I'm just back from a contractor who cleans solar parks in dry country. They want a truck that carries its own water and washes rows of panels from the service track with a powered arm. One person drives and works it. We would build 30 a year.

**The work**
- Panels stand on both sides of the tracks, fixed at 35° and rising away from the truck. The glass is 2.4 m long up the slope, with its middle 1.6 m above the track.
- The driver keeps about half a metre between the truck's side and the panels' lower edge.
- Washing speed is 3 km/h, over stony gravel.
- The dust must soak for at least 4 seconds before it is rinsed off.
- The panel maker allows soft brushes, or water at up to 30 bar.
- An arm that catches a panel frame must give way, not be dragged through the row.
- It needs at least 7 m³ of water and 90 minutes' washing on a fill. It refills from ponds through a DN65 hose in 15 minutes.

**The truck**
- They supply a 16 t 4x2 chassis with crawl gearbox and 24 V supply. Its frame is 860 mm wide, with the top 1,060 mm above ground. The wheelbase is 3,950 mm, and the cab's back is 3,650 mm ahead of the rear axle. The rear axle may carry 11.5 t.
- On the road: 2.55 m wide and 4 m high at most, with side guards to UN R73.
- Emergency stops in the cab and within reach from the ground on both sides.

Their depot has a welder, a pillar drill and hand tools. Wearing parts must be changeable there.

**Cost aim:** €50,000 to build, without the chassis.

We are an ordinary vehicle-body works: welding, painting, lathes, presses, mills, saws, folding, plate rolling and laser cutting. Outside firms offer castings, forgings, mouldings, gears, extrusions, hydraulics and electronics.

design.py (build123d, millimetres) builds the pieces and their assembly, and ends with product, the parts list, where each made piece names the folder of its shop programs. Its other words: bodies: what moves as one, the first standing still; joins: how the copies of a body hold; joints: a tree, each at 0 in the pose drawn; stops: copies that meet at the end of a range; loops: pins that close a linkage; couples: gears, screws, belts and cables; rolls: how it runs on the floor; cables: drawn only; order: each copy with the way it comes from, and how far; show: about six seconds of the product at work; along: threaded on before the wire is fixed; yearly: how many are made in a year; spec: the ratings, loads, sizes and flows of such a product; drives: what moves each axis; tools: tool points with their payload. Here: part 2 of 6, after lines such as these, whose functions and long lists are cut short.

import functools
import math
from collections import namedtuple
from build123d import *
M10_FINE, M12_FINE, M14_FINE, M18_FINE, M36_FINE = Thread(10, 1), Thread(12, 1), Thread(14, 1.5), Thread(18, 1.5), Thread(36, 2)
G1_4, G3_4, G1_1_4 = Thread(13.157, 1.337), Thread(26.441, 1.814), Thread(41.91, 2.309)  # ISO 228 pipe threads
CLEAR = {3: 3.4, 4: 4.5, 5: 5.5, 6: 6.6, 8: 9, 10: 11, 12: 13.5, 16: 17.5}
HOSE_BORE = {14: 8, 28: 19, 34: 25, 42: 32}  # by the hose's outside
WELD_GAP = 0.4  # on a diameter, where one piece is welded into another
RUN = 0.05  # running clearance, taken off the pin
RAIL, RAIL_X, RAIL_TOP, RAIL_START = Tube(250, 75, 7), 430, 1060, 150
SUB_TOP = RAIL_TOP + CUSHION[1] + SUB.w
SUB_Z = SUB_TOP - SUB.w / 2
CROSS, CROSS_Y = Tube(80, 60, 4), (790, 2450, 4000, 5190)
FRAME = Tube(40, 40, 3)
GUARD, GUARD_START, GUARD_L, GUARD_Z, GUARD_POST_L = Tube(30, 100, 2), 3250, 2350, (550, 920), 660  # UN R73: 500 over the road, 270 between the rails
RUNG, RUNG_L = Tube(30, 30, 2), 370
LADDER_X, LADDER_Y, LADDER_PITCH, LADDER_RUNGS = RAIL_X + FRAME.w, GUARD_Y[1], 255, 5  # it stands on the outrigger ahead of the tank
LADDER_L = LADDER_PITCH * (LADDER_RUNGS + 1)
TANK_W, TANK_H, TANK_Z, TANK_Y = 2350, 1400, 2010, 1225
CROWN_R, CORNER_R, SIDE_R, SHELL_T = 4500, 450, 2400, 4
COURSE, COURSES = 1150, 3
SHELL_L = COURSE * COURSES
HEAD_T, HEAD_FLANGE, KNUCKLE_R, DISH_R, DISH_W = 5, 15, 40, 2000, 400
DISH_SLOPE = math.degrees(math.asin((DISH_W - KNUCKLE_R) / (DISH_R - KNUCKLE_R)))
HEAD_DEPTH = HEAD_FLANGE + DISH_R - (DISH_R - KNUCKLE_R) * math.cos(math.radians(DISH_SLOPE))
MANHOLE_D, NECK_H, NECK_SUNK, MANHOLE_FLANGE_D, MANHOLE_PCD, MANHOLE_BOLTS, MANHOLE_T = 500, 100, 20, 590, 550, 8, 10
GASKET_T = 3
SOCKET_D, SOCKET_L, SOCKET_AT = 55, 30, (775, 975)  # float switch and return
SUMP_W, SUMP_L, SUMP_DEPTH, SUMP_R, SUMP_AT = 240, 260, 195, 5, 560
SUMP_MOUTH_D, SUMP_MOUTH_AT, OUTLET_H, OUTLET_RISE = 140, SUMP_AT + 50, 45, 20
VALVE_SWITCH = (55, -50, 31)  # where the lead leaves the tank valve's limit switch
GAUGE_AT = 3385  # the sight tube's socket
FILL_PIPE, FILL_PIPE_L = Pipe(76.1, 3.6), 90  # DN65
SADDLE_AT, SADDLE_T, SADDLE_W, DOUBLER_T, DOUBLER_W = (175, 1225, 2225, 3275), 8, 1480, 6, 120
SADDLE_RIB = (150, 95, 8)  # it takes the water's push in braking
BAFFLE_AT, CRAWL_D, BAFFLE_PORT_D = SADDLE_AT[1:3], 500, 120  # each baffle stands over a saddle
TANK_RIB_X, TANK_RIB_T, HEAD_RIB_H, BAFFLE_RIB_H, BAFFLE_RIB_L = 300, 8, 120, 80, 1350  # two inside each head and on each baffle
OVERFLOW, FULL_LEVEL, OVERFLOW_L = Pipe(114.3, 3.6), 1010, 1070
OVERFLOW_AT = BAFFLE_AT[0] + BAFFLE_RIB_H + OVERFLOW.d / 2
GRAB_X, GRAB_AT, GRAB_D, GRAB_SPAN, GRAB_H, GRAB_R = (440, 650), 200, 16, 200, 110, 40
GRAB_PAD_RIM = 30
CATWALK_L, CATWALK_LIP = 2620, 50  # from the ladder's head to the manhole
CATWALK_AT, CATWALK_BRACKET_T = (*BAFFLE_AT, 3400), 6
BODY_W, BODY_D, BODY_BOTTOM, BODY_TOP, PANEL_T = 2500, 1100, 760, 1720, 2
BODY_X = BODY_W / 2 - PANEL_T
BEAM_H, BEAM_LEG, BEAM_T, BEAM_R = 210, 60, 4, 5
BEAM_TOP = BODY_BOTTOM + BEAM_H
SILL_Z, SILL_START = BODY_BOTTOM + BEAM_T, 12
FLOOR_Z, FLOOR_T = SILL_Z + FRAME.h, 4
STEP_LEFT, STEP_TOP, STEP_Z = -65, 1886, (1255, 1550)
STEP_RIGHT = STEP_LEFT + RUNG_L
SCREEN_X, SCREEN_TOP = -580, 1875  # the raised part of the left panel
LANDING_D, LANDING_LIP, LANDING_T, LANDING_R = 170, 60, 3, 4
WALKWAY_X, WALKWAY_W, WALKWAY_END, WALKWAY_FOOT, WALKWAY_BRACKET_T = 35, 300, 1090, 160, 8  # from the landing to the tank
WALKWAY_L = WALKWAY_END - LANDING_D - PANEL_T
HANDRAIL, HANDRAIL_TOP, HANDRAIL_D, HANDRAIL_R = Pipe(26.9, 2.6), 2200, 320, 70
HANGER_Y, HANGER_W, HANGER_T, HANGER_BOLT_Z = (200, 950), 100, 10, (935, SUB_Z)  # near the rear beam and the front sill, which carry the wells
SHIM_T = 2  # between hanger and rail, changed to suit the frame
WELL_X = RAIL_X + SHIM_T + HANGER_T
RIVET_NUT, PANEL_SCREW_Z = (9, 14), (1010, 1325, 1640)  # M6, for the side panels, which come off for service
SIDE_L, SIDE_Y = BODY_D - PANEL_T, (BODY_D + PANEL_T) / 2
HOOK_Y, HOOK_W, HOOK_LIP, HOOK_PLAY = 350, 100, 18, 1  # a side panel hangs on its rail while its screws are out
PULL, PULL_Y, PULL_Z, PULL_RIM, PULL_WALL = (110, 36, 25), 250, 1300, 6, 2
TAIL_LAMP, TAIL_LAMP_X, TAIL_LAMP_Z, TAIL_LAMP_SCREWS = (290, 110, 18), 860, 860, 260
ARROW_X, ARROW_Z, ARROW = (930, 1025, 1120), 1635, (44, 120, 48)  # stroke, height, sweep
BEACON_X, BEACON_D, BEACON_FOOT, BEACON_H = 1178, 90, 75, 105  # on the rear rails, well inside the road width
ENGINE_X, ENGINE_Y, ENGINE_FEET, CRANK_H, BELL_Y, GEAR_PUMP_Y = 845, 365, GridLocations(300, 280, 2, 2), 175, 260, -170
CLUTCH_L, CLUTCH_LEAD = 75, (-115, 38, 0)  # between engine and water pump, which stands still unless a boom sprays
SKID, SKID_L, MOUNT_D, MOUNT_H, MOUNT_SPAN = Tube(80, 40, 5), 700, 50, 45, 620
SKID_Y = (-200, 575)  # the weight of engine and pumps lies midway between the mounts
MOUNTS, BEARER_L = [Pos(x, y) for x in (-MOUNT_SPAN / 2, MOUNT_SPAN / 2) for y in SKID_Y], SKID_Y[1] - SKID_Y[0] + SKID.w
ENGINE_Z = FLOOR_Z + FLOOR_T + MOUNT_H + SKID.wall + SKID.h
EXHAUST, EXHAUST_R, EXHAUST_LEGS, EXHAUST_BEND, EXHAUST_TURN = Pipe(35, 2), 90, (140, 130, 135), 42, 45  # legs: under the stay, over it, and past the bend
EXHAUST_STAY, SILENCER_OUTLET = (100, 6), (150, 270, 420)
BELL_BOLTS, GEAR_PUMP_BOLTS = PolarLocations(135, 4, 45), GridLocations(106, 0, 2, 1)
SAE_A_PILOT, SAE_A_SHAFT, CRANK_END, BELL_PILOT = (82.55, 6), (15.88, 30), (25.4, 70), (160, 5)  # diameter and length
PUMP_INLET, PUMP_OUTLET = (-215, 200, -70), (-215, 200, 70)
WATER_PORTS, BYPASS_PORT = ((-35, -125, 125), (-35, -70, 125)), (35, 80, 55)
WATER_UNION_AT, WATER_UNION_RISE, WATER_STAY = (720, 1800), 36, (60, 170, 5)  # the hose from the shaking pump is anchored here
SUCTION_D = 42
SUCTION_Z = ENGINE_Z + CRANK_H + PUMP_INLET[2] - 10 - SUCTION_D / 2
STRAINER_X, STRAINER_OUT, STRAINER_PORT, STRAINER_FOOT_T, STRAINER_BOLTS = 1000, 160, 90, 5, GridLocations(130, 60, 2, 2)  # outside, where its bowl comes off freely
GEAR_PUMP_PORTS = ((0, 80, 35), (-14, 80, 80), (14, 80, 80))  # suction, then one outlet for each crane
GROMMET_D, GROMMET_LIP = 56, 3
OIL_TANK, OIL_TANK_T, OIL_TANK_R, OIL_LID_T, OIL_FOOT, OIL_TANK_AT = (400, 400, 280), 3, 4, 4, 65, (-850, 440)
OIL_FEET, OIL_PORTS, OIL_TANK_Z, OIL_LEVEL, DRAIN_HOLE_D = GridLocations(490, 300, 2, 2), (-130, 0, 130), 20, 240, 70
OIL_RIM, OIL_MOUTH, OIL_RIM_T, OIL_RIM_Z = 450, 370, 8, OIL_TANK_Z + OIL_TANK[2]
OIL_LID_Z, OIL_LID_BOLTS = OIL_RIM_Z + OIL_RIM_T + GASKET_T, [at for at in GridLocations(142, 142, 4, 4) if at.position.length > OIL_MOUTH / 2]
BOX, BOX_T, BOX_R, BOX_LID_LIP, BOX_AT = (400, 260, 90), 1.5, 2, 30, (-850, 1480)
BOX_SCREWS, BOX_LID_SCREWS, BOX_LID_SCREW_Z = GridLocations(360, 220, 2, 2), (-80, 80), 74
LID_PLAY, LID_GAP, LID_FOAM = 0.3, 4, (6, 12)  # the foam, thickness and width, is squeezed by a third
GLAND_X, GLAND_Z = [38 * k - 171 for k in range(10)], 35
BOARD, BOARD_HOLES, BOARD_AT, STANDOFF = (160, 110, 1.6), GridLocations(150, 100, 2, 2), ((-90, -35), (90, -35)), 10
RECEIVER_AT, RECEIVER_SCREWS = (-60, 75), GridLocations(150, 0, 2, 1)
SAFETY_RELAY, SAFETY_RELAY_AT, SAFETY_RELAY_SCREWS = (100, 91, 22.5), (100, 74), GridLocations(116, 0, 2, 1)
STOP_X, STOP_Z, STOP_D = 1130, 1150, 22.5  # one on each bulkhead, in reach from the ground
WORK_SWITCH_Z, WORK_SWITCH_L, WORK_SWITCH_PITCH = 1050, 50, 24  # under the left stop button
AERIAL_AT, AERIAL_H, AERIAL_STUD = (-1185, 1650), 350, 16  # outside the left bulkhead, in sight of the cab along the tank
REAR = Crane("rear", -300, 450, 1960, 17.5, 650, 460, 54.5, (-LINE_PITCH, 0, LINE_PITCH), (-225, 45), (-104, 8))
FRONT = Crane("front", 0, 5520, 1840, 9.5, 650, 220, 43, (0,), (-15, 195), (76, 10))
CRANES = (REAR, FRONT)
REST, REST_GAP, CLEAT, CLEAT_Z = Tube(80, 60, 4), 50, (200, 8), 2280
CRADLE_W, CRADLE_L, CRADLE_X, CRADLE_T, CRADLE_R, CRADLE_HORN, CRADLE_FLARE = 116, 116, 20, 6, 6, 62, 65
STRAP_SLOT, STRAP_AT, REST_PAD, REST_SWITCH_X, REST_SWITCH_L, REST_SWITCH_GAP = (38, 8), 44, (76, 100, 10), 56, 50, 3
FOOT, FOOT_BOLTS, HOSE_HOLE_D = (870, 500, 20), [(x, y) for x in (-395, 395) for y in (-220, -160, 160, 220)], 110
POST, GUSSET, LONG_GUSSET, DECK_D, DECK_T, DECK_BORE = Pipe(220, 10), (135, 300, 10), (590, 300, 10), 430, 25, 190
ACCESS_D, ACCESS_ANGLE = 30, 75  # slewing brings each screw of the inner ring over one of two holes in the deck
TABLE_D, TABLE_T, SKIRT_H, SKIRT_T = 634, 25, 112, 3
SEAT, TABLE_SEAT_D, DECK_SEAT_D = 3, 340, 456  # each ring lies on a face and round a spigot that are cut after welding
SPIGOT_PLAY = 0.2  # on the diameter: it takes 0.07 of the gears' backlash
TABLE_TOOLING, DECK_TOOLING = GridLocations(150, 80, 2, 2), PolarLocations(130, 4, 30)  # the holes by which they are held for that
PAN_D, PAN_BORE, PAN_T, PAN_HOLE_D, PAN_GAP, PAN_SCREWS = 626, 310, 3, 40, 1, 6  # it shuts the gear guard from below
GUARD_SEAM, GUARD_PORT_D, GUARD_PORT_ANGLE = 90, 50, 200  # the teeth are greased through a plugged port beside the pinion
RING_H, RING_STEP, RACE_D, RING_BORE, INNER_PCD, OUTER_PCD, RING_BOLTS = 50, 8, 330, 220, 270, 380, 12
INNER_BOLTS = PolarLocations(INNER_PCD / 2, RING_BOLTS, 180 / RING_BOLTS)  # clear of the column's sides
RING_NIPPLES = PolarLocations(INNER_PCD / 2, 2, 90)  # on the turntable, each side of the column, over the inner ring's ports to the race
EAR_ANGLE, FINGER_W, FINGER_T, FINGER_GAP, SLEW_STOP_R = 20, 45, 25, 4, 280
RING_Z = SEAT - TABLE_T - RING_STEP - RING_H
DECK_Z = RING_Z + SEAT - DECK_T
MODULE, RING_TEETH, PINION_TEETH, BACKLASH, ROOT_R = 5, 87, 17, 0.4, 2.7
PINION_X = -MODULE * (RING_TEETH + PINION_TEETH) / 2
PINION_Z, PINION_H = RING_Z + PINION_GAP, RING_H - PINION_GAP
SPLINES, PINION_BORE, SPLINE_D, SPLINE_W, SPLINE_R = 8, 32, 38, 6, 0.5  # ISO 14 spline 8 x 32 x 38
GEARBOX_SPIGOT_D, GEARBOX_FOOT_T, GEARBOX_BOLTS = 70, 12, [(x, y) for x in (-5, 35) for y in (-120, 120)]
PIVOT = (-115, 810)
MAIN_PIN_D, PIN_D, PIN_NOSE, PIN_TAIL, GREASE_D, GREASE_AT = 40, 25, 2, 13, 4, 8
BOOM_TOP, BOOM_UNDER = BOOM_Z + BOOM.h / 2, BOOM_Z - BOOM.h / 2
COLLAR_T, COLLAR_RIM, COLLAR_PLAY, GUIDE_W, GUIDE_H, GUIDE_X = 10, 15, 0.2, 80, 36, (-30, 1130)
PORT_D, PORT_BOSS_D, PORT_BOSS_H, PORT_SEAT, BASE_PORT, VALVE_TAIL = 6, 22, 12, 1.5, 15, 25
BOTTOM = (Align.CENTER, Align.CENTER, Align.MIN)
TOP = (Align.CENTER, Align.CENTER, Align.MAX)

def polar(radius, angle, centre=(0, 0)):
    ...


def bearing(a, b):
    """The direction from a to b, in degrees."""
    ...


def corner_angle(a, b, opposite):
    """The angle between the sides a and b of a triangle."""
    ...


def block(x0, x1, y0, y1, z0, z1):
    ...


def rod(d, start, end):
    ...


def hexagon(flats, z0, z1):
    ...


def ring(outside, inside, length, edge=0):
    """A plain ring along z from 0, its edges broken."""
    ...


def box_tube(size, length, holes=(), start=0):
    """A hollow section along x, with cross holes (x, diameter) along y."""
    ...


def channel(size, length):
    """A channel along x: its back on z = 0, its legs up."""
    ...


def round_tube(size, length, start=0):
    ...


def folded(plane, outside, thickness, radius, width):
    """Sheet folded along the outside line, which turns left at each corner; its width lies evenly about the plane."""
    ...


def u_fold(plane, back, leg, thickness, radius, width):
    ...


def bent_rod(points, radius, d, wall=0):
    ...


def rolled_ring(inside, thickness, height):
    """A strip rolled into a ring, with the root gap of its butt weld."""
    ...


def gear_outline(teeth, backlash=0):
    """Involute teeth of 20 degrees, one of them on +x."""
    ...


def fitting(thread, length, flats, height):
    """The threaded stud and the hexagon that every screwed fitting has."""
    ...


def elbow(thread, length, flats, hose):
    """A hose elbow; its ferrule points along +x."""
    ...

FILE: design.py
def make_guard_post():
    return box_tube(FRAME, GUARD_POST_L)


def make_guard_rail():
    return box_tube(GUARD, GUARD_L)


def make_ladder_stile():
    return box_tube(FRAME, LADDER_L)


def make_rung():
    return box_tube(RUNG, RUNG_L)


# ---------------------------------------------------------------- tank: x across, y up, z rearward from the shell's rear edge
def tank_arcs():
    """Centre, radius, first and last angle of the eight arcs of the tank's outline, from the right side round."""
    crown, side = (0, TANK_H / 2 - CROWN_R), (TANK_W / 2 - SIDE_R, 0)
    turn = corner_angle(math.dist(crown, side), CROWN_R - CORNER_R, SIDE_R - CORNER_R)
    x, y = polar(CROWN_R - CORNER_R, bearing(crown, side) - turn, crown)
    a, b = bearing(side, (x, y)), bearing(crown, (x, y))
    upper = [(side, SIDE_R, -a, a), ((x, y), CORNER_R, a, b), (crown, CROWN_R, b, 180 - b), ((-x, y), CORNER_R, 180 - b, 180 - a)]
    return upper + [((-c[0], -c[1]), r, first + 180, last + 180) for c, r, first, last in upper]


def arc_edges(arcs, inset):
    return [Edge.make_three_point_arc(*[polar(r - inset, a, c) for a in (first, (first + last) / 2, last)]) for c, r, first, last in arcs]


def tank_outline(inset):
    return Face(Wire(arc_edges(tank_arcs(), inset)))


def tank_band(arcs, inset, thickness):
    """The section of a plate rolled to these arcs."""
    outer, inner = arc_edges(arcs, inset), arc_edges(arcs, inset + thickness)
    return Face(Wire([*outer, *inner, Edge.make_line(outer[0] @ 0, inner[0] @ 0), Edge.make_line(outer[-1] @ 1, inner[-1] @ 1)]))


def shell_plate(holes=(), x=0):
    """One course of the top or the bottom, with holes (z, diameter) along its crown, or this far beside it."""
    centre, radius, _, _ = tank_arcs()[2]
    beyond = polar(radius + SHELL_T, math.degrees(math.acos(x / (radius - SHELL_T / 2))), centre)
    with BuildPart() as part:
        extrude(tank_band(tank_arcs()[1:4], 0, SHELL_T), amount=COURSE, dir=(0, 0, -1))
        for z, d in holes:
            add(rod(d + WELD_GAP, (*centre, -z), (*beyond, -z)), mode=Mode.SUBTRACT)
    return part.part


def make_shell_plate():
    return shell_plate()


def make_manhole_plate():
    return shell_plate([(COURSE / 2, MANHOLE_D + 2 * SHELL_T)])


def make_sump_plate():
    return shell_plate([(SUMP_MOUTH_AT, SUMP_MOUTH_D), *[(z, SOCKET_D) for z in SOCKET_AT]])


def make_sump_trough():
    """The sump's floor, on z = 0, with its drain; its front and rear walls follow the tank's crown."""
    with BuildPart() as part:
        add(u_fold(Plane.YZ, SUMP_L, SUMP_DEPTH + SHELL_T, SHELL_T, SUMP_R, SUMP_W))
        add(rod(2 * CROWN_R, (0, -SUMP_L, SUMP_DEPTH + CROWN_R), (0, SUMP_L, SUMP_DEPTH + CROWN_R)), mode=Mode.SUBTRACT)
        add(rod(SOCKET_D + WELD_GAP, (0, 0, OUTLET_H), (0, -SUMP_L, OUTLET_H)), mode=Mode.SUBTRACT)
        Hole((SOCKET_D + WELD_GAP) / 2)
    return part.part


def make_sump_side():
    top = SUMP_DEPTH + CROWN_R - math.sqrt(CROWN_R ** 2 - (SUMP_W / 2) ** 2)
    return panel(corners(-SUMP_L / 2, SUMP_L / 2, 0, top), SHELL_T)


def make_overflow_plate():
    """The pipe stands plumb in a hole that is square to the plate, so the hole is a little wider."""
    return shell_plate([(OVERFLOW_AT - COURSE, OVERFLOW.d + WELD_GAP / 2)], TANK_RIB_X)


def make_fill_plate():
    return shell_plate([(COURSE / 2, FILL_PIPE.d), (GAUGE_AT - 2 * COURSE, SOCKET_D)])


def make_side_strip():
    with BuildPart() as part:
        extrude(tank_band(tank_arcs()[:1], 0, SHELL_T), amount=SHELL_L / 2, dir=(0, 0, -1))
    return part.part


def head_form(inset):
    """A dished head as a solid: straight flange, knuckle, dish and flat centre."""
    knuckle, dish = (-KNUCKLE_R, HEAD_FLANGE), (-DISH_W, HEAD_DEPTH - DISH_R)
    with BuildPart() as part:
        extrude(tank_outline(DISH_W), amount=HEAD_DEPTH - inset, dir=(0, 0, 1))
        for centre, radius, first, last in tank_arcs():
            out = Vector(polar(1, first))
            with BuildSketch(Plane(Vector(polar(radius, first, centre)), x_dir=out, z_dir=out.cross(Vector(0, 0, 1)))):
                with BuildLine():
                    a = CenterArc(knuckle, KNUCKLE_R - inset, 0, 90 - DISH_SLOPE)
                    b = CenterArc(dish, DISH_R - inset, 90 - DISH_SLOPE, DISH_SLOPE)
                    Polyline(b @ 1, (-DISH_W, 0), (-inset, 0), a @ 0)
                make_face()
            revolve(axis=Axis(Vector(centre), (0, 0, 1)), revolution_arc=last - first)
    return part.part


def make_tank_head():
    with BuildPart() as part:
        add(head_form(0))
        add(head_form(HEAD_T), mode=Mode.SUBTRACT)
    return part.part


def make_head_rib():
    """It follows the head's flat centre and dish, and is sniped at the knuckle: 110 MPa in a stop at 0.8 g."""
    flat = math.sqrt((CROWN_R - DISH_W) ** 2 - (TANK_RIB_X + TANK_RIB_T / 2) ** 2) - CROWN_R + TANK_H / 2
    top, radius = HEAD_DEPTH - HEAD_T, DISH_R - HEAD_T
    with BuildPart() as part:
        with BuildSketch(Plane.YZ):
            with BuildLine():
                dish = CenterArc((flat, top - radius), radius, 90, -DISH_SLOPE)
                Polyline(dish @ 1, ((dish @ 1).X, 0), (flat, top - HEAD_RIB_H), (0, top - HEAD_RIB_H), (0, top), dish @ 0)
            make_face()
            mirror(about=Plane.YZ)
        extrude(amount=TANK_RIB_T / 2, both=True)
    return part.part


def make_baffle():
    with BuildPart() as part:
        with BuildSketch():
            add(tank_outline(SHELL_T))
            Circle(CRAWL_D / 2, mode=Mode.SUBTRACT)
            with GridLocations(0, TANK_H - 2 * SHELL_T, 1, 2):
                Circle(BAFFLE_PORT_D / 2, mode=Mode.SUBTRACT)
        extrude(amount=SHELL_T)
    return part.part


def make_baffle_rib():
    with BuildPart() as part:
        with BuildSketch(Plane.YZ) as outline:
            Rectangle(BAFFLE_RIB_L, BAFFLE_RIB_H, align=(Align.CENTER, Align.MAX))
            chamfer(outline.vertices().group_by(Axis.Y)[0], BAFFLE_RIB_H - 20)
        extrude(amount=TANK_RIB_T / 2, both=True)
    return part.part


def make_overflow_pipe():
    return round_tube(OVERFLOW, OVERFLOW_L)


def make_doubler():
    centre, radius, _, _ = tank_arcs()[6]
    half = math.degrees(math.asin((SADDLE_W / 2 + 25) / radius))
    with BuildPart() as part:
        extrude(tank_band([(centre, radius, 270 - half, 270 + half)], -DOUBLER_T, DOUBLER_T), amount=DOUBLER_W / 2, both=True)
    return part.part


def make_saddle():
    centre, radius, _, _ = tank_arcs()[6]
    foot = SUB_TOP - TANK_Z
    with BuildPart() as part:
        with BuildSketch():
            half = [(RAIL_X + 20, foot), (SADDLE_W / 2, foot + 110), (SADDLE_W / 2, foot + 200)]
            Polygon(*half, *[(-x, y) for x, y in half[::-1]], align=None)
            with Locations(centre):
                Circle(radius + DOUBLER_T, mode=Mode.SUBTRACT)
        extrude(amount=SADDLE_T / 2, both=True)
    return part.part


def rib(size, snipe=0):
    """A three-cornered plate on its two edges x = 0 and z = 0; the snipe clears a weld in the corner."""
    width, height, thickness = size
    with BuildPart() as part:
        with BuildSketch(Plane.XZ):
            Polygon((snipe, 0), (width, 0), (width, 15), (15, height), (0, height), (0, snipe), align=None)
        extrude(amount=thickness / 2, both=True)
    return part.part


def make_saddle_rib():
    return rib(SADDLE_RIB, 8)


def make_manhole_neck():
    return rolled_ring(MANHOLE_D, SHELL_T, NECK_H)


def make_manhole_flange():
    with BuildPart() as part:
        add(ring(MANHOLE_FLANGE_D, MANHOLE_D - 10, MANHOLE_T))
        with PolarLocations(MANHOLE_PCD / 2, MANHOLE_BOLTS):
            Hole(10 / 2)
    return part.part


def make_manhole_gasket():
    # drawn at its free thickness, which the bolts squeeze by a fifth
    with BuildPart() as part:
        add(ring(MANHOLE_FLANGE_D, MANHOLE_D, GASKET_T))
        with PolarLocations(MANHOLE_PCD / 2, MANHOLE_BOLTS):
            Hole(CLEAR[10] / 2)
    return part.part


def make_manhole_cover():
    """A bought quick-lock cover: bolted plate, hinged lid, clamp bar, handwheel and breather."""
    with BuildPart() as part:
        Cylinder(MANHOLE_FLANGE_D / 2, 6, align=BOTTOM)
        with PolarLocations(MANHOLE_PCD / 2, MANHOLE_BOLTS):
            Hole(CLEAR[10] / 2)
        add([rod(400, (0, 0, 6), (0, 0, 30)), rod(420, (0, 0, 30), (0, 0, 36)), block(-20, 20, -235, 235, 44, 58), rod(20, (0, 0, 30), (0, 0, 80))])
        add([block(-20, 20, y - 12, y + 12, 6, 50) for y in (-225, 225)])
        add([rod(120, (0, 0, 72), (0, 0, 84)), rod(60, (120, 0, 30), (120, 0, 66))])
    return part.part


def make_tank_socket():
    return ring(SOCKET_D, G1_1_4.d, SOCKET_L)


def make_fill_pipe():
    return round_tube(FILL_PIPE, FILL_PIPE_L)


def make_tank_valve():
    x, y, z = VALVE_SWITCH
    with BuildPart() as part:
        add(elbow(G1_1_4, 20, 50, SUCTION_D))
        add([rod(16, (x, 17, z), (x, 45, z)), block(x - 10, 170, 42, 47, z - 10, z + 10), block(x - 15, x + 15, y, -19, z - 12, z + 12)])
    return part.part


def make_return_valve():
    """Its spring and poppet lie under the cap; the tank's water holds them shut."""
    with BuildPart() as part:
        add(elbow(G1_1_4, 20, 50, 28))
        add(hexagon(32, 41, 56))
    return part.part


def make_gauge_cock():
    with BuildPart() as part:
        add(elbow(G1_1_4, 20, 50, 28))
        add([rod(12, (0, 0, 40), (0, 0, 54)), block(-90, 10, -9, 9, 52, 56)])
    return part.part


def make_float_switch():
    with BuildPart() as part:
        add(fitting(G1_1_4, 20, 50, 14))
        add([rod(10, (0, 0, -150), (0, 0, 30)), rod(34, (0, 0, -130), (0, 0, -90))])
    return part.part


def grab_line():
    return [(-GRAB_SPAN / 2, 0, 0), (-GRAB_SPAN / 2, 0, GRAB_H), (GRAB_SPAN / 2, 0, GRAB_H), (GRAB_SPAN / 2, 0, 0)]


def grab_frame(x):
    """On the tank's crown, its x along the tank."""
    return Pos(0, TANK_H / 2 - CROWN_R, -GRAB_AT) * Rot(0, 0, -math.degrees(math.asin(x / CROWN_R))) * Location(Plane((0, CROWN_R, 0), (0, 0, -1), (0, 1, 0)))


def make_grab_pad():
    centre, radius, _, _ = tank_arcs()[2]
    first, last = (math.degrees(math.acos(x / radius)) for x in (GRAB_X[1] + GRAB_PAD_RIM, GRAB_X[0] - GRAB_PAD_RIM))
    with BuildPart() as part:
        extrude(Pos(0, 0, -GRAB_AT) * tank_band([(centre, radius, first, last)], -SHELL_T, SHELL_T), amount=GRAB_SPAN / 2 + GRAB_PAD_RIM, both=True)
        with Locations(*[grab_frame(x) * Pos(end) for x in GRAB_X for end in grab_line()[::3]]):
            Cylinder((GRAB_D + WELD_GAP) / 2, 4 * SHELL_T, mode=Mode.SUBTRACT)
    return part.part


def make_grab_loop():
    return bent_rod(grab_line(), GRAB_R, GRAB_D)


def make_catwalk():
    # the grit in the paint of catwalk, walkway and landings is left off
    return u_fold(Plane.YZ, RUNG_L, CATWALK_LIP, LANDING_T, LANDING_R, CATWALK_L)


def make_catwalk_bracket():
    """It fills the catwalk's section, and stands on the shell over a baffle or beside a head."""
    with BuildPart() as part:
        with BuildSketch() as outline:
            Polygon(*corners(LADDER_X + LANDING_T, LADDER_X + RUNG_L - LANDING_T, 0, SUB_TOP + LADDER_L - LANDING_T - TANK_Z), align=None)
            chamfer(outline.vertices().group_by(Axis.Y)[-1], 2 * LANDING_R)
            add(tank_outline(0), mode=Mode.SUBTRACT)
        extrude(amount=CATWALK_BRACKET_T)
    return part.part


# ---------------------------------------------------------------- boom rests
def rest_y(crane):
    """Each rest stands before the tank head that faces its crane."""
    return TANK_Y + SHELL_L / 2 + math.copysign(SHELL_L / 2 + HEAD_DEPTH + REST_GAP, crane.y - TANK_Y)


def rest_top(crane):
    """Where the cradle's underside meets the post's axis: out from the slew axis, and above the ground."""
    slew, rise = (math.radians(angle) for angle in crane.stowed)
    out = (crane.y - rest_y(crane)) / math.sin(slew)
    return out, crane.table + PIVOT[1] + (out - PIVOT[0]) * math.tan(rise) + (BOOM_UNDER - REST_PAD[2] - CRADLE_T) / math.cos(rise)


def rest_length(crane):
    return rest_top(crane)[1] - SUB_Z - CROSS.h / 2


def rest_post(crane):
    """Its top is cut to the boom's rise, which climbs toward +z."""
    length = rest_length(crane)
    with BuildPart() as part:
        add(box_tube(REST, length + REST.h))
        split(bisect_by=Plane(Pos(length, 0, 0) * Rot(0, 90 + crane.stowed[1], 0)), keep=Keep.BOTTOM)
    return part.part


def make_rear_rest():
    return rest_post(REAR)


def make_front_rest():
    return rest_post(FRONT)


def make_rest_cleat():
    """It ties a rest to the tank head, which lies toward +y."""
    width, thickness = CLEAT
    with BuildPart() as part:
        with BuildSketch():
            Polygon((-REST.w, 0), (REST.w, 0), (width / 2, REST_GAP), (-width / 2, REST_GAP), align=None)
            RectangleRounded(REST.h, REST.w + COLLAR_PLAY, 2 * REST.wall, rotation=REAR.stowed[0], mode=Mode.SUBTRACT)
        extrude(amount=thickness)
    return part.part


def make_cradle():
    """x out along the boom; its flared horns lead the boom in, and then bar its slew."""
    y, z = polar(CRADLE_HORN, CRADLE_FLARE, (CRADLE_W / 2, 0))
    with BuildPart() as part:
        add(folded(Plane.YZ.offset(CRADLE_X), [(-y, z), (-CRADLE_W / 2, 0), (CRADLE_W / 2, 0), (y, z)], CRADLE_T, CRADLE_R, CRADLE_L))
        for side in (-1, 1):
            with BuildSketch(Plane(Pos(CRADLE_X, side * CRADLE_W / 2) * Rot(side * CRADLE_FLARE, 0, 0) * Pos(0, side * STRAP_AT))):
                SlotOverall(*STRAP_SLOT)
            extrude(amount=CRADLE_T, mode=Mode.SUBTRACT)
        with Locations((REST_SWITCH_X, 0)):
            Hole(CLEAR[12] / 2)
    return part.part


def make_rest_pad():
    with BuildPart() as part:
        with BuildSketch():
            RectangleRounded(*REST_PAD[:2], 5)
        extrude(amount=REST_PAD[2])
    return part.part


def make_rest_switch():
    """Its face lies on z = 0."""
    with BuildPart() as part:
        Cylinder(12 / 2, REST_SWITCH_L, align=TOP)
    return part.part


# ---------------------------------------------------------------- rear enclosure
def make_rear_beam():
    """Its back lies on z = 0, its top toward -y."""
    with BuildPart() as part:
        add(u_fold(Plane.YZ, BEAM_H, BEAM_LEG, BEAM_T, BEAM_R, 2 * BODY_X))
        with Locations(*[(side * TAIL_LAMP_X, BODY_BOTTOM + BEAM_H / 2 - TAIL_LAMP_Z, 0) for side in (-1, 1)]):
            Hole(16 / 2)
            with GridLocations(TAIL_LAMP_SCREWS, 0, 2, 1):
                Hole(4 / 2)
    return part.part


def make_sill():
    return box_tube(FRAME, BODY_D - FRAME.w - SILL_START)


def make_front_sill():
    return box_tube(FRAME, 2 * BODY_X)


def side_screws():
    """Along from the side panel's middle, and above the ground."""
    return [(end * (SIDE_L - FRAME.w) / 2, z) for end in (-1, 1) for z in PANEL_SCREW_Z]


def outer_post(foot):
    """Its +z wall takes the rivet nuts."""
    with BuildPart() as part:
        add(box_tube(FRAME, BODY_TOP - FRAME.h - foot))
        with Locations(*[(z - foot, 0) for z in PANEL_SCREW_Z]):
            Cylinder(RIVET_NUT[0] / 2, FRAME.h, align=BOTTOM, mode=Mode.SUBTRACT)
    return part.part


def make_rear_post():
    return outer_post(BEAM_TOP)


def make_corner_post():
    return outer_post(FLOOR_Z)


def make_front_post():
    return box_tube(FRAME, BODY_TOP - FRAME.h - FLOOR_Z)


def make_step_post():
    return box_tube(FRAME, STEP_TOP - BEAM_TOP)


def make_side_rail():
    return box_tube(FRAME, SIDE_L)


def make_left_rail():
    return box_tube(FRAME, BODY_X + STEP_LEFT - 2 * FRAME.w, [(BODY_X - FRAME.w - BEACON_X, CLEAR[10])])


def make_right_rail():
    return box_tube(FRAME, BODY_X - STEP_RIGHT - 2 * FRAME.w, [(BEACON_X - STEP_RIGHT - FRAME.w, CLEAR[10])])


def make_front_rail():
    return box_tube(FRAME, BODY_X - FRAME.w - WELL_X)


def panel(corners, thickness, holes=()):
    """Flat sheet on z = 0, with holes (x, y, diameter)."""
    with BuildPart() as part:
        with BuildSketch():
            Polygon(*corners, align=None)
            for x, y, d in holes:
                with Locations((x, y)):
                    Circle(d / 2, mode=Mode.SUBTRACT)
        extrude(amount=thickness, dir=(0, 0, 1))
    return part.part


def corners(x0, x1, y0, y1):
    return [(x0, y0), (x1, y0), (x1, y1), (x0, y1)]


def pattern(locations, centre, d):
    return [(centre[0] + at.position.X, centre[1] + at.position.Y, d) for at in locations]


def make_left_panel():
    outline = [(-BODY_X, BEAM_TOP), (STEP_LEFT, BEAM_TOP), (STEP_LEFT, SCREEN_TOP), (SCREEN_X, SCREEN_TOP), (SCREEN_X, BODY_TOP), (-BODY_X, BODY_TOP)]
    return panel(outline, PANEL_T, [(-x, ARROW_Z, CLEAR[10]) for x in ARROW_X])


def make_right_panel():
    return panel(corners(STEP_RIGHT, BODY_X, BEAM_TOP, BODY_TOP), PANEL_T, [(x, ARROW_Z, CLEAR[10]) for x in ARROW_X])


def make_side_panel():
    """Its inner face lies on x = 0; two hooks are folded over the side rail."""
    edge, top, back = BODY_TOP - 2 * FRAME.wall, BODY_TOP + PANEL_T, -FRAME.w - HOOK_PLAY - PANEL_T
    with BuildPart() as part:
        with BuildSketch(Plane.YZ):
            Polygon(*corners(-SIDE_L / 2, SIDE_L / 2, BODY_BOTTOM, edge), align=None)
            with Locations(*side_screws()):
                Circle(CLEAR[6] / 2, mode=Mode.SUBTRACT)
            with Locations((-PULL_Y, PULL_Z), (PULL_Y, PULL_Z)):
                RectangleRounded(*PULL[:2], PULL_RIM, mode=Mode.SUBTRACT)
        extrude(amount=PANEL_T)
        for y in (-HOOK_Y, HOOK_Y):
            add(folded(Plane.XZ.offset(y), [(PANEL_T, edge), (PANEL_T, top), (back, top), (back, top - HOOK_LIP)], PANEL_T, PANEL_T, HOOK_W))
    return part.part


def make_panel_grip():
    """A recessed pull; the panel's face lies on z = 0."""
    # the ribs by which it grips are left off
    length, height, depth = PULL
    with BuildPart() as part:
        with BuildSketch():
            RectangleRounded(length + 2 * PULL_RIM, height + 2 * PULL_RIM, 2 * PULL_RIM)
        extrude(amount=PULL_WALL)
        with BuildSketch():
            RectangleRounded(length, height, PULL_RIM)
        extrude(amount=-depth)
        with BuildSketch(Plane.XY.offset(PULL_WALL)):
            RectangleRounded(length - 2 * PULL_WALL, height - 2 * PULL_WALL, PULL_RIM - PULL_WALL)
        extrude(amount=-depth, mode=Mode.SUBTRACT)
    return part.part


def make_left_bulkhead():
    switches = [(-STOP_X, z, STOP_D) for z in (STOP_Z, WORK_SWITCH_Z)]
    return panel(corners(-BODY_X, -WELL_X, SILL_Z, BODY_TOP), PANEL_T, [*pattern(BOX_SCREWS, BOX_AT, CLEAR[6]), *switches, (*AERIAL_AT, CLEAR[12])])


def make_right_bulkhead():
    holes = [(x, z, GROMMET_D) for x, z in grommet_places()] + pattern(STRAINER_BOLTS, (STRAINER_X, SUCTION_Z), CLEAR[6])
    return panel(corners(WELL_X, BODY_X, SILL_Z, BODY_TOP), PANEL_T, [*holes, (STOP_X, STOP_Z, STOP_D)])


def grommet_places():
    """In line with the pump's inlet and with the unloader's bypass."""
    return (ENGINE_X + PUMP_INLET[0], SUCTION_Z), (ENGINE_X + PUMP_OUTLET[0] + BYPASS_PORT[0], ENGINE_Z + CRANK_H + PUMP_OUTLET[2] + BYPASS_PORT[2])


def make_grommet():
    with BuildPart() as part:
        Cylinder(GROMMET_D / 2, PANEL_T)
        with Locations(*[(0, 0, side * (PANEL_T + GROMMET_LIP) / 2) for side in (-1, 1)]):
            Cylinder(GROMMET_D / 2 + GROMMET_LIP, GROMMET_LIP)
        Hole(GROMMET_D / 2 - 2 * GROMMET_LIP)
    return part.part


def make_left_floor():
    return panel(corners(-BODY_X, -WELL_X, SILL_START, BODY_D - FRAME.w), FLOOR_T, [*pattern(OIL_FEET, OIL_TANK_AT, CLEAR[10]), (*OIL_TANK_AT, DRAIN_HOLE_D)])


def make_right_floor():
    return panel(corners(WELL_X, BODY_X, SILL_START, BODY_D - FRAME.w), FLOOR_T, pattern(MOUNTS, (ENGINE_X, ENGINE_Y), CLEAR[10]))


def make_hanger():
    return panel(corners(-HANGER_W / 2, HANGER_W / 2, SILL_Z, SUB_TOP - 20), HANGER_T, [(0, z, CLEAR[16]) for z in HANGER_BOLT_Z])


def make_hanger_shim():
    return panel(corners(-HANGER_W / 2, HANGER_W / 2, HANGER_BOLT_Z[0] - HANGER_W / 2, SUB_TOP - 20), SHIM_T, [(0, z, CLEAR[16]) for z in HANGER_BOLT_Z])


def make_landing():
    return u_fold(Plane.YZ, LANDING_D, LANDING_LIP, LANDING_T, LANDING_R, RUNG_L)


def make_walkway():
    return u_fold(Plane.YZ, WALKWAY_W, LANDING_LIP, LANDING_T, LANDING_R, WALKWAY_L)


def make_walkway_bracket():
    """It stands on the right front rail, and reaches in under the walkway."""
    top, heel = STEP_TOP - LANDING_LIP, WELL_X + WALKWAY_FOOT
    return panel([(WALKWAY_X, top), (WALKWAY_X, top - 30), (WELL_X, BODY_TOP), (heel, BODY_TOP), (heel, BODY_TOP + 15), (WALKWAY_X + WALKWAY_W, top)], WALKWAY_BRACKET_T)


def handrail_line():
    """From the top of the rear rail, round, and back to its front face."""
    high, low = HANDRAIL_TOP - BODY_TOP - HANDRAIL.d / 2, -FRAME.h / 2
    return [(0, 0, 0), (0, 0, high), (0, HANDRAIL_D, high), (0, HANDRAIL_D, low), (0, FRAME.w / 2, low)]


def make_handrail():
    return bent_rod(handrail_line(), HANDRAIL_R, HANDRAIL.d, HANDRAIL.wall)


def make_tube_cap(size=FRAME):
    # the ribs by which it grips are left off
    with BuildPart() as part:
        with BuildSketch():
            RectangleRounded(size.w, size.h, 2 * size.wall)
        extrude(amount=4)
        with BuildSketch():
            RectangleRounded(size.w - 2 * size.wall, size.h - 2 * size.wall, size.wall)
        extrude(amount=-12)
    return part.part


def make_tail_lamp():
    length, height, depth = TAIL_LAMP
    with BuildPart() as part:
        with BuildSketch():
            RectangleRounded(length, height, 12)
        extrude(amount=depth - 6)
        with GridLocations(80, 0, 3, 1):
            Cylinder(37, depth, align=BOTTOM)
        with GridLocations(TAIL_LAMP_SCREWS, 0, 2, 1):
            Hole(CLEAR[4] / 2)
    return part.part


def make_arrow_lamp():
    """One chevron that points along +x; its lead comes out through the stud."""
    stroke, height, sweep_back = ARROW
    with BuildPart() as part:
        with BuildSketch():
            half = [(stroke / 2, 0), (stroke / 2 - sweep_back, height / 2), (-stroke / 2 - sweep_back, height / 2), (-stroke / 2, 0)]
            Polygon(*half, *[(x, -y) for x, y in half[2:0:-1]], align=None)
        extrude(amount=12)
        Cylinder(10 / 2, 16, align=TOP)
    return part.part


def make_beacon_base():
    with BuildPart() as part:
        Cylinder(10 / 2, FRAME.h + 14, align=TOP)
        Cylinder(18, BEACON_FOOT - 20, align=BOTTOM)
        add(rod(BEACON_D, (0, 0, BEACON_FOOT - 20), (0, 0, BEACON_FOOT)))
    return part.part


def make_beacon_lens():
    with BuildPart() as part:
        Cylinder(BEACON_D / 2, BEACON_H, align=BOTTOM)
        fillet(part.edges().sort_by(Axis.Z)[-1], 25)
    return part.part


# ---------------------------------------------------------------- power pack, oil and controls
def make_engine_mount():
    with BuildPart() as part:
        Cylinder(MOUNT_D / 2, MOUNT_H, align=BOTTOM)
        add(rod(10, (0, 0, -20), (0, 0, MOUNT_H + 20)))
    return part.part


def make_skid():
    with BuildPart() as part:
        add(channel(SKID, SKID_L))
        with Locations((SKID_L / 2, 0)), GridLocations(MOUNT_SPAN, 0, 2, 1):
            Hole(CLEAR[10] / 2)
    return part.part


def make_engine_bearer():
    with BuildPart() as part:
        add(channel(SKID, BEARER_L))
        with Locations(*{(at.position.Y - SKID_Y[0] + SKID.w / 2, 0) for at in ENGINE_FEET}):
            Hole(CLEAR[10] / 2)
    return part.part


def drive_end(at, pilot, shaft, play=0):
    """A flange's pilot and its keyed shaft, below z = 0; with play, the recess and bore that take them."""
    (pilot_d, pilot_l), (d, length), deeper = pilot, shaft, 1 if play else 0
    with BuildPart() as part:
        with Locations(at):
            Cylinder((pilot_d + play) / 2, pilot_l + deeper, align=TOP)
            Cylinder((d + play) / 2, length + deeper, align=TOP)
            with Locations((d / 2, 0)):
                Box(d / 4 + play, d / 4 + play, length + deeper, align=TOP)
    return part.part

def make_pump_engine():
    """An air-cooled V-twin diesel; its feet lie on z = 0, its crankshaft along y."""
    with BuildPart() as part:
        add([block(-175, 175, y - 35, y + 35, 0, 15) for y in {at.position.Y for at in ENGINE_FEET}])
        add([block(-120, 120, GEAR_PUMP_Y, 180, 10, 290), rod(320, (0, 180, CRANK_H), (0, BELL_Y, CRANK_H))])
        for side in (-1, 1):
            with Locations(Pos(0, side * 25, CRANK_H) * Rot(0, side * 40, 0)):
                Cylinder(55, 320, align=BOTTOM)
                with Locations(*[(0, 0, z) for z in range(170, 281, 22)]):
                    Box(140, 150, 8)
                with Locations((0, 0, 325)):
                    Box(130, 160, 60)
        add([rod(150, (0, -130, 440), (0, 130, 440)), rod(60, (0, 0, 280), (0, 0, 400)), rod(110, (-190, 170, 420), (190, 170, 420))])
        add([block(-170, 170, -170, 90, 510, 640), rod(60, (0, -40, 640), (0, -40, 660)), rod(80, (-150, 60, 110), (-150, 180, 110))])  # fuel tank and starter
        x, _, z = SILENCER_OUTLET
        add(rod(EXHAUST.d, (x, 170, z), SILENCER_OUTLET))
        add(drive_end(Plane.XZ.offset(-BELL_Y) * Pos(0, CRANK_H), BELL_PILOT, CRANK_END))
        add(drive_end(Plane.XZ.offset(-GEAR_PUMP_Y) * Pos(0, CRANK_H), SAE_A_PILOT, SAE_A_SHAFT, RUN), mode=Mode.SUBTRACT)
        with ENGINE_FEET:
            Cylinder(CLEAR[10] / 2, 32, mode=Mode.SUBTRACT)
        for y, bolts in ((BELL_Y, BELL_BOLTS), (GEAR_PUMP_Y, GEAR_PUMP_BOLTS)):
            with Locations(*[Plane.XZ.offset(-y) * Pos(0, CRANK_H) * at for at in bolts]):
                Cylinder(10 / 2, 50, mode=Mode.SUBTRACT)
    return part.part


def exhaust_line():
    """From its stay."""
    under, over, mouth = EXHAUST_LEGS
    x, z = polar(mouth, 90 - EXHAUST_BEND, (0, over))
    return [(0, 0, -under), (0, 0, over), (x, 0, z)]


def make_exhaust_pipe():
    return bent_rod(exhaust_line(), EXHAUST_R, *EXHAUST)


def make_exhaust_stay():
    """It fills the corner between the right side rail and front rail."""
    half, thickness = EXHAUST_STAY[0] / 2, EXHAUST_STAY[1]
    return panel([(0, -half), (half, -half), (half, half), (-half, half), (-half, 0)], thickness, [(0, 0, EXHAUST.d + WELD_GAP)])


def make_pump_clutch():
    """Its housing lies on y = 0 and repeats the engine's flange; the pump's bolts pass through it."""
    with BuildPart() as part:
        add([rod(200, (0, 0, 0), (0, CLUTCH_L, 0)), *[rod(300, (0, y, 0), (0, y + 8, 0)) for y in (0, CLUTCH_L - 8)]])
        add(rod(14, (0, CLUTCH_LEAD[1], 0), CLUTCH_LEAD))
        with Locations(*[Plane.XZ * at for at in BELL_BOLTS]):
            Cylinder(13, CLUTCH_L, align=TOP)
            Hole(CLEAR[10] / 2)
        add(drive_end(Plane.XZ.offset(-CLUTCH_L), BELL_PILOT, CRANK_END))
        add(drive_end(Plane.XZ, BELL_PILOT, CRANK_END, RUN), mode=Mode.SUBTRACT)
    return part.part


def make_water_stay():
    """Its hole lies on the origin; it is welded by its edge behind the right front rail."""
    width, length, thickness = WATER_STAY
    return panel(corners(-width / 2, width / 2, -width / 2, length - width / 2), thickness, [(0, 0, M36_FINE.d + 0.5)])


def make_water_pump():
    """A triplex plunger pump with its reduction gear; its flange lies on y = 0."""
    with BuildPart() as part:
        add([rod(300, (0, 0, 0), (0, 14, 0)), rod(190, (0, 14, 0), (0, 100, 0)), block(-170, 90, 100, 300, -85, 85)])
        add(block(-260, -170, 90, 310, PUMP_INLET[2], PUMP_OUTLET[2]))
        add([rod(40, (-275, y, z), (-260, y, z)) for y in (135, 200, 265) for z in (-35, 35)])
        add(drive_end(Plane.XZ, BELL_PILOT, CRANK_END, RUN), mode=Mode.SUBTRACT)
        with Locations(*[Plane.XZ * at for at in BELL_BOLTS]):
            Cylinder(CLEAR[10] / 2, 30, mode=Mode.SUBTRACT)
        for at, thread in ((PUMP_INLET, G1_1_4), (PUMP_OUTLET, G3_4)):
            with Locations(at):
                Cylinder(thread.d / 2, 50, mode=Mode.SUBTRACT)
    return part.part


def make_strainer():
    """Its foot lies on z = 0 and its bowl hangs toward -y; the inlet points along z, the outlet along x."""
    with BuildPart() as part:
        Box(150, 80, STRAINER_FOOT_T, align=BOTTOM)
        with STRAINER_BOLTS:
            Hole(CLEAR[6] / 2)
        Box(30, 50, STRAINER_OUT, align=BOTTOM)
        with Locations((0, 0, STRAINER_OUT)):
            add([rod(100, (0, -35, 0), (0, 35, 0)), rod(90, (0, -150, 0), (0, 0, 0))])
            add([rod(SUCTION_D + 4, (0, 0, 0), end) for end in ((0, 0, STRAINER_PORT), (STRAINER_PORT, 0, 0))])
    return part.part


def make_regulator():
    """Unloader with safety valve and gauge, and the two solenoid three-way valves that feed the booms."""
    with BuildPart() as part:
        add(fitting(G3_4, 16, 36, 20))
        add([block(-60, 60, -150, 40, 20, 88), rod(30, (0, 0, 88), (0, 0, 130)), rod(46, (0, 0, 130), (0, 0, 190)), rod(63, (-60, 0, 55), (-86, 0, 55))])
        for x, y, z in WATER_PORTS:
            add([rod(32, (x, y, 88), (x, y, z)), rod(40, (-x, y, 88), (-x, y, 140))])
        add(rod(32, (BYPASS_PORT[0], 0, BYPASS_PORT[2]), BYPASS_PORT))
    return part.part


def make_gear_pump():
    """Its SAE A flange lies on z = 0."""
    with BuildPart() as part:
        with BuildSketch():
            SlotOverall(132, 60)
            Circle(48)
            with GEAR_PUMP_BOLTS:
                Circle(CLEAR[10] / 2, mode=Mode.SUBTRACT)
        extrude(amount=14)
        with BuildSketch():
            RectangleRounded(76, 100, 20)
        extrude(amount=100)
        add([rod(d, (x, 0, z), (x, y, z)) for d, (x, y, z) in zip((38, 21, 21), GEAR_PUMP_PORTS)])
        add(drive_end(Plane.XY, SAE_A_PILOT, SAE_A_SHAFT))
    return part.part


def make_reservoir_trough():
    with BuildPart() as part:
        add(u_fold(Plane.YZ, *OIL_TANK[1:], OIL_TANK_T, OIL_TANK_R, OIL_TANK[0] - 2 * OIL_TANK_T))
        Hole((SOCKET_D + WELD_GAP) / 2)
    return part.part


def make_reservoir_end():
    """An end wall on x = 0, with its foot folded outward."""
    with BuildPart() as part:
        add(folded(Plane.XZ, [(0, OIL_RIM_Z), (0, 0), (OIL_FOOT, 0)], OIL_TANK_T, OIL_TANK_R, OIL_TANK[1]))
        with Locations(*[at.position - Vector(OIL_TANK[0] / 2 - OIL_TANK_T, 0) for at in OIL_FEET if at.position.X > 0]):
            Hole(CLEAR[10] / 2)
        with Locations(Plane.YZ * Pos(0, OIL_LEVEL)):
            Hole((SOCKET_D + WELD_GAP) / 2)
    return part.part


def lid_flange(thickness, mouth=0):
    """The outline of the reservoir's rim, gasket and lid; their bolts stand outside the walls."""
    with BuildPart() as part:
        with BuildSketch():
            RectangleRounded(OIL_RIM, OIL_RIM, 12)
            if mouth:
                RectangleRounded(mouth, mouth, 12, mode=Mode.SUBTRACT)
        extrude(amount=thickness)
    return part.part


def make_reservoir_rim():
    with BuildPart() as part:
        add(lid_flange(OIL_RIM_T, OIL_MOUTH))
        with Locations(*OIL_LID_BOLTS):
            Hole(8 / 2)
    return part.part


def make_reservoir_gasket():
    # drawn at its free thickness, which the bolts squeeze by a fifth
    with BuildPart() as part:
        add(lid_flange(GASKET_T, OIL_MOUTH))
        with Locations(*OIL_LID_BOLTS):
            Hole(CLEAR[8] / 2)
    return part.part


def make_reservoir_lid():
    with BuildPart() as part:
        add(lid_flange(OIL_LID_T))
        with Locations(*OIL_LID_BOLTS):
            Hole(CLEAR[8] / 2)
        with Locations(*[(x, 0) for x in OIL_PORTS]):
            Hole((SOCKET_D + WELD_GAP) / 2)
    return part.part


def make_sight_glass():
    with BuildPart() as part:
        add(fitting(G1_1_4, 16, 50, 9))
        Cylinder(17, 11, align=BOTTOM)
    return part.part


def make_breather():
    with BuildPart() as part:
        add(fitting(G1_1_4, 20, 50, 10))
        add(rod(70, (0, 0, 10), (0, 0, 50)))
    return part.part


def make_oil_filter():
    with BuildPart() as part:
        add(fitting(G1_1_4, 20, 50, 10))
        add([block(-40, 40, -40, 40, 10, 55), rod(76, (0, 0, 55), (0, 0, 170)), rod(28, (0, 0, 60 - OIL_TANK[2]), (0, 0, 0))])
        add(rod(24, (0, 0, 60 - OIL_TANK[2]), (0, 0, 20)), mode=Mode.SUBTRACT)  # its down tube ends under the oil
        add([rod(24, (x, 40, 32), (x, 70, 32)) for x in (-20, 20)])
    return part.part


def make_suction_pipe():
    with BuildPart() as part:
        add(elbow(G1_1_4, 20, 50, 34))
        add(rod(30, (0, 0, -OIL_TANK[2]), (0, 0, -20)))
        add(rod(HOSE_BORE[34], (0, 0, -OIL_TANK[2]), (0, 0, 0)), mode=Mode.SUBTRACT)
    return part.part


def tray(length, width, height):
    """A folded tray, open toward +z."""
    # the seam sealant that shuts its corner notches is left off
    edge = 2 * (BOX_R + BOX_T)
    with BuildPart() as part:
        add(u_fold(Plane.XZ, length, height, BOX_T, BOX_R, width - edge))
        add(u_fold(Plane.YZ, width, height, BOX_T, BOX_R, length - edge))
    return part.part


def standoff_places():
    return [Pos(*centre) * at for centre in BOARD_AT for at in BOARD_HOLES]


def module_places():
    """The feet of the receiver and of the safety relay."""
    return [Pos(*centre) * at for centre, screws in ((RECEIVER_AT, RECEIVER_SCREWS), (SAFETY_RELAY_AT, SAFETY_RELAY_SCREWS)) for at in screws]


def make_relay_box():
    with BuildPart() as part:
        add(tray(*BOX))
        with BOX_SCREWS:
            Hole(CLEAR[6] / 2)
        with Locations(*standoff_places(), *module_places()):
            Hole(4.2 / 2)
        add([rod(16.5, (x, 0, GLAND_Z), (x, -BOX[1], GLAND_Z)) for x in GLAND_X], mode=Mode.SUBTRACT)
        with Locations(*[Plane.YZ * Pos(y, BOX_LID_SCREW_Z) for y in BOX_LID_SCREWS]):
            Hole(6.4 / 2)
    return part.part


def make_relay_box_lid():
    with BuildPart() as part:
        add(tray(BOX[0] + 2 * (BOX_T + LID_PLAY), BOX[1] + 2 * BOX_T + 1, BOX_LID_LIP))
        with Locations(*[Plane.YZ * Pos(y, BOX[2] + BOX_T + LID_GAP - BOX_LID_SCREW_Z) for y in BOX_LID_SCREWS]):
            Hole(CLEAR[5] / 2)
    return part.part


def make_lid_gasket():
    """It fills the lid from wall to wall; drawn at its free thickness."""
    thickness, width = LID_FOAM
    with BuildPart() as part:
        with BuildSketch():
            RectangleRounded(BOX[0] + 2 * LID_PLAY, BOX[1] + 1, 1)
            RectangleRounded(BOX[0] - 2 * width, BOX[1] - 2 * width, 3, mode=Mode.SUBTRACT)
        extrude(amount=thickness)
    return part.part


def make_relay_board():
    length, width, thickness = BOARD
    return panel(corners(-length / 2, length / 2, -width / 2, width / 2), thickness, pattern(BOARD_HOLES, (0, 0), 3.2))


def make_receiver():
    with BuildPart() as part:
        Box(165, 30, 1.6, align=BOTTOM)
        Box(130, 64, 32, align=BOTTOM)
        with RECEIVER_SCREWS:
            Hole(3.2 / 2)
    return part.part


def make_safety_relay():
    """It lies on its side, on a flat foot."""
    with BuildPart() as part:
        Box(128, 30, 1.6, align=BOTTOM)
        Box(*SAFETY_RELAY, align=BOTTOM)
        with SAFETY_RELAY_SCREWS:
            Hole(3.2 / 2)
    return part.part


def make_aerial():
    """A whip on an angled foot; the panel's face lies on z = 0, and the lead comes out through the stud."""
    with BuildPart() as part:
        Cylinder(12 / 2, AERIAL_STUD, align=TOP)
        Cylinder(12, 34, align=BOTTOM)
        add([rod(12, (0, 0, 24), (0, 50, 24)), rod(4, (0, 0, 24), (0, AERIAL_H, 24))])
    return part.part


def make_stop_button():
    """A 22 mm mushroom button; the panel's face lies on z = 0."""
    with BuildPart() as part:
        add([rod(30, (0, 0, 0), (0, 0, 12)), rod(20, (0, 0, 12), (0, 0, 22)), rod(40, (0, 0, 22), (0, 0, 34)), rod(22, (0, 0, -14), (0, 0, 0))])
        add(block(-7.5, 7.5, -7.5, 7.5, -45, -14))
    return part.part


def make_work_switch():
    """Its body stands on z = 0, behind the panel; its lock and key come through a 22 mm hole."""
    with BuildPart() as part:
        Box(44, 44, WORK_SWITCH_L, align=BOTTOM)
        add([rod(22, (0, 0, -14), (0, 0, 0)), rod(17, (0, 0, -20), (0, 0, -14)), block(-1, 1, -8, 8, -42, -20)])
    return part.part


# ---------------------------------------------------------------- pedestal and slew drive
def make_pedestal_foot():
    length, width, thickness = FOOT
    holes = [(x, y, CLEAR[16]) for x, y in FOOT_BOLTS] + [(crane.x, 0, HOSE_HOLE_D) for crane in CRANES]
    return panel(corners(-length / 2, length / 2, -width / 2, width / 2), thickness, holes)


def post_length(crane):
    return crane.table + DECK_Z - SUB_TOP - FOOT[2]


def make_rear_pedestal():
    return round_tube(POST, post_length(REAR))


def make_front_pedestal():
    return round_tube(POST, post_length(FRONT))


def make_gusset():
    return rib(GUSSET, 15)


def make_long_gusset():
    """It carries the off-centre rear pedestal across to the far rail."""
    return rib(LONG_GUSSET, 15)


def pan_screws():
    """Between the outer ring's bolts."""
    return PolarLocations(OUTER_PCD / 2, PAN_SCREWS, 180 / RING_BOLTS)


def make_pedestal_deck():
    """The flanks of its ear, which lies toward +x, are the slew's two stops."""
    flank = [polar(FINGER_T / 2, EAR_ANGLE / 2 - 90, polar(r, EAR_ANGLE / 2)) for r in (DECK_D / 2 - 15, SLEW_STOP_R)]
    with BuildPart() as part:
        with BuildSketch():
            Circle(DECK_D / 2)
            Polygon(*[(x, -y) for x, y in flank], *flank[::-1], align=None)
        extrude(amount=DECK_T)
        Hole(DECK_BORE / 2)
        with Locations((0, 0, DECK_T - SEAT)):
            add(ring(DECK_SEAT_D, RACE_D - SPIGOT_PLAY, SEAT), mode=Mode.SUBTRACT)
        chamfer(spigot_rims(part, RACE_D - SPIGOT_PLAY)[-1], 0.5)
        with PolarLocations(OUTER_PCD / 2, RING_BOLTS):
            Hole(CLEAR[16] / 2)
        with PolarLocations(INNER_PCD / 2, 2, ACCESS_ANGLE):
            Hole(ACCESS_D / 2)
        with pan_screws():
            Hole(6 / 2)
        with DECK_TOOLING:
            Hole(CLEAR[6] / 2)
    return part.part


def spigot_rims(part, d):
    return part.edges().filter_by(GeomType.CIRCLE).filter_by(lambda edge: abs(2 * edge.radius - d) < 0.01).sort_by(Axis.Z)


def make_guard_pan():
    """One half; the heads of the outer ring's bolts stand in its holes."""
    with BuildPart() as part:
        with BuildSketch():
            Circle(PAN_D / 2)
            Circle(PAN_BORE / 2, mode=Mode.SUBTRACT)
            with PolarLocations(OUTER_PCD / 2, RING_BOLTS):
                Circle(PAN_HOLE_D / 2, mode=Mode.SUBTRACT)
            with pan_screws():
                Circle(CLEAR[6] / 2, mode=Mode.SUBTRACT)
        extrude(amount=PAN_T)
        split(bisect_by=Plane.YZ.rotated((0, 0, 180 / RING_BOLTS)).offset(PAN_GAP / 2))
    return part.part


def make_slew_finger():
    """One hangs from the turntable on each side of the pinion, and meets the deck's ear with 8 kN."""
    return panel(corners(SLEW_STOP_R - FINGER_W, SLEW_STOP_R, DECK_Z + FINGER_GAP + TABLE_T, 0), FINGER_T)


def make_outer_ring():
    """The toothed ring of the slewing bearing, with its ball race."""
    with BuildPart() as part:
        extrude(gear_outline(RING_TEETH), amount=RING_H, dir=(0, 0, 1))
        Hole(RACE_D / 2)
        with Locations((0, 0, (RING_H + RING_STEP) / 2)):
            Torus(RACE_D / 2, 10, mode=Mode.SUBTRACT)
        with PolarLocations(OUTER_PCD / 2, RING_BOLTS):
            Hole(16 / 2)
    return part.part


def make_inner_ring():
    # its row of balls is one bead
    with BuildPart() as part:
        add(ring(RACE_D - 2 * RUN, RING_BORE, RING_H))
        with Locations((0, 0, (RING_H - RING_STEP) / 2)):
            Torus(RACE_D / 2, 10 - RUN)
        with Locations(*[at * Rot(180, 0, 0) for at in INNER_BOLTS]):
            CounterBoreHole(CLEAR[16] / 2, 13, 17)
        with Locations(*[Pos(0, 0, (RING_H - RING_STEP) / 2) * at for at in RING_NIPPLES]):
            add([rod(PORT_D, (0, 0, -GREASE_D), (0, 0, RING_H)), rod(GREASE_D, (0, 0, 0), (RING_H, 0, 0))], mode=Mode.SUBTRACT)
    return part.part


def make_turntable():
    with BuildPart() as part:
        add(ring(TABLE_D, HOSE_HOLE_D, TABLE_T))
        add(ring(TABLE_SEAT_D, RING_BORE - SPIGOT_PLAY, SEAT), mode=Mode.SUBTRACT)
        chamfer(spigot_rims(part, RING_BORE - SPIGOT_PLAY)[0], 0.5)
        with INNER_BOLTS:
            Hole(16 / 2)
        with RING_NIPPLES:
            Hole(M10_FINE.d / 2)
        with TABLE_TOOLING:
            Hole(CLEAR[6] / 2)
        with Locations((PINION_X, 0)):
            Hole(GEARBOX_SPIGOT_D / 2)
            with Locations(*GEARBOX_BOLTS):
                Hole(12 / 2)
    return part.part


def guard_port():
    """On the gear guard's inner face, level with the teeth; z outward."""
    return Rot(0, 0, GUARD_PORT_ANGLE - GUARD_SEAM) * Pos((TABLE_D + WELD_GAP) / 2, 0, SKIRT_H + RING_Z + RING_H / 2) * Rot(0, 90, 0)


def make_gear_guard():
    with BuildPart() as part:
        add(rolled_ring(TABLE_D + WELD_GAP, SKIRT_T, SKIRT_H))
        with Locations(guard_port()):
            Cylinder(GUARD_PORT_D / 2, 4 * SKIRT_T, mode=Mode.SUBTRACT)
    return part.part


def make_guard_plug():
    # drawn squeezed, as it sits in the gear guard
    with BuildPart() as part:
        with Locations(guard_port() * Pos(0, 0, SKIRT_T / 2)):
            Cylinder(GUARD_PORT_D / 2 + GROMMET_LIP, SKIRT_T + 2 * GROMMET_LIP)
        add(make_gear_guard(), mode=Mode.SUBTRACT)
    return part.part


def spline(play=0):
    """The section of the pinion's bore; with play, of the shaft in it."""
    with BuildSketch() as sketch:
        Circle((PINION_BORE - play) / 2)
        with PolarLocations(0, SPLINES):
            RectangleRounded(SPLINE_D / 2 - 4 * play, SPLINE_W - play, SPLINE_R, align=(Align.MIN, Align.CENTER))
    return sketch.sketch


def make_pinion():
    with BuildPart() as part:
        with BuildSketch() as teeth:
            add(gear_outline(PINION_TEETH, BACKLASH))
            fillet(teeth.vertices().group_by(lambda v: round(math.hypot(v.X, v.Y), 2))[0], ROOT_R)
            add(spline(), mode=Mode.SUBTRACT)
        extrude(amount=PINION_H, dir=(0, 0, 1))
    return part.part
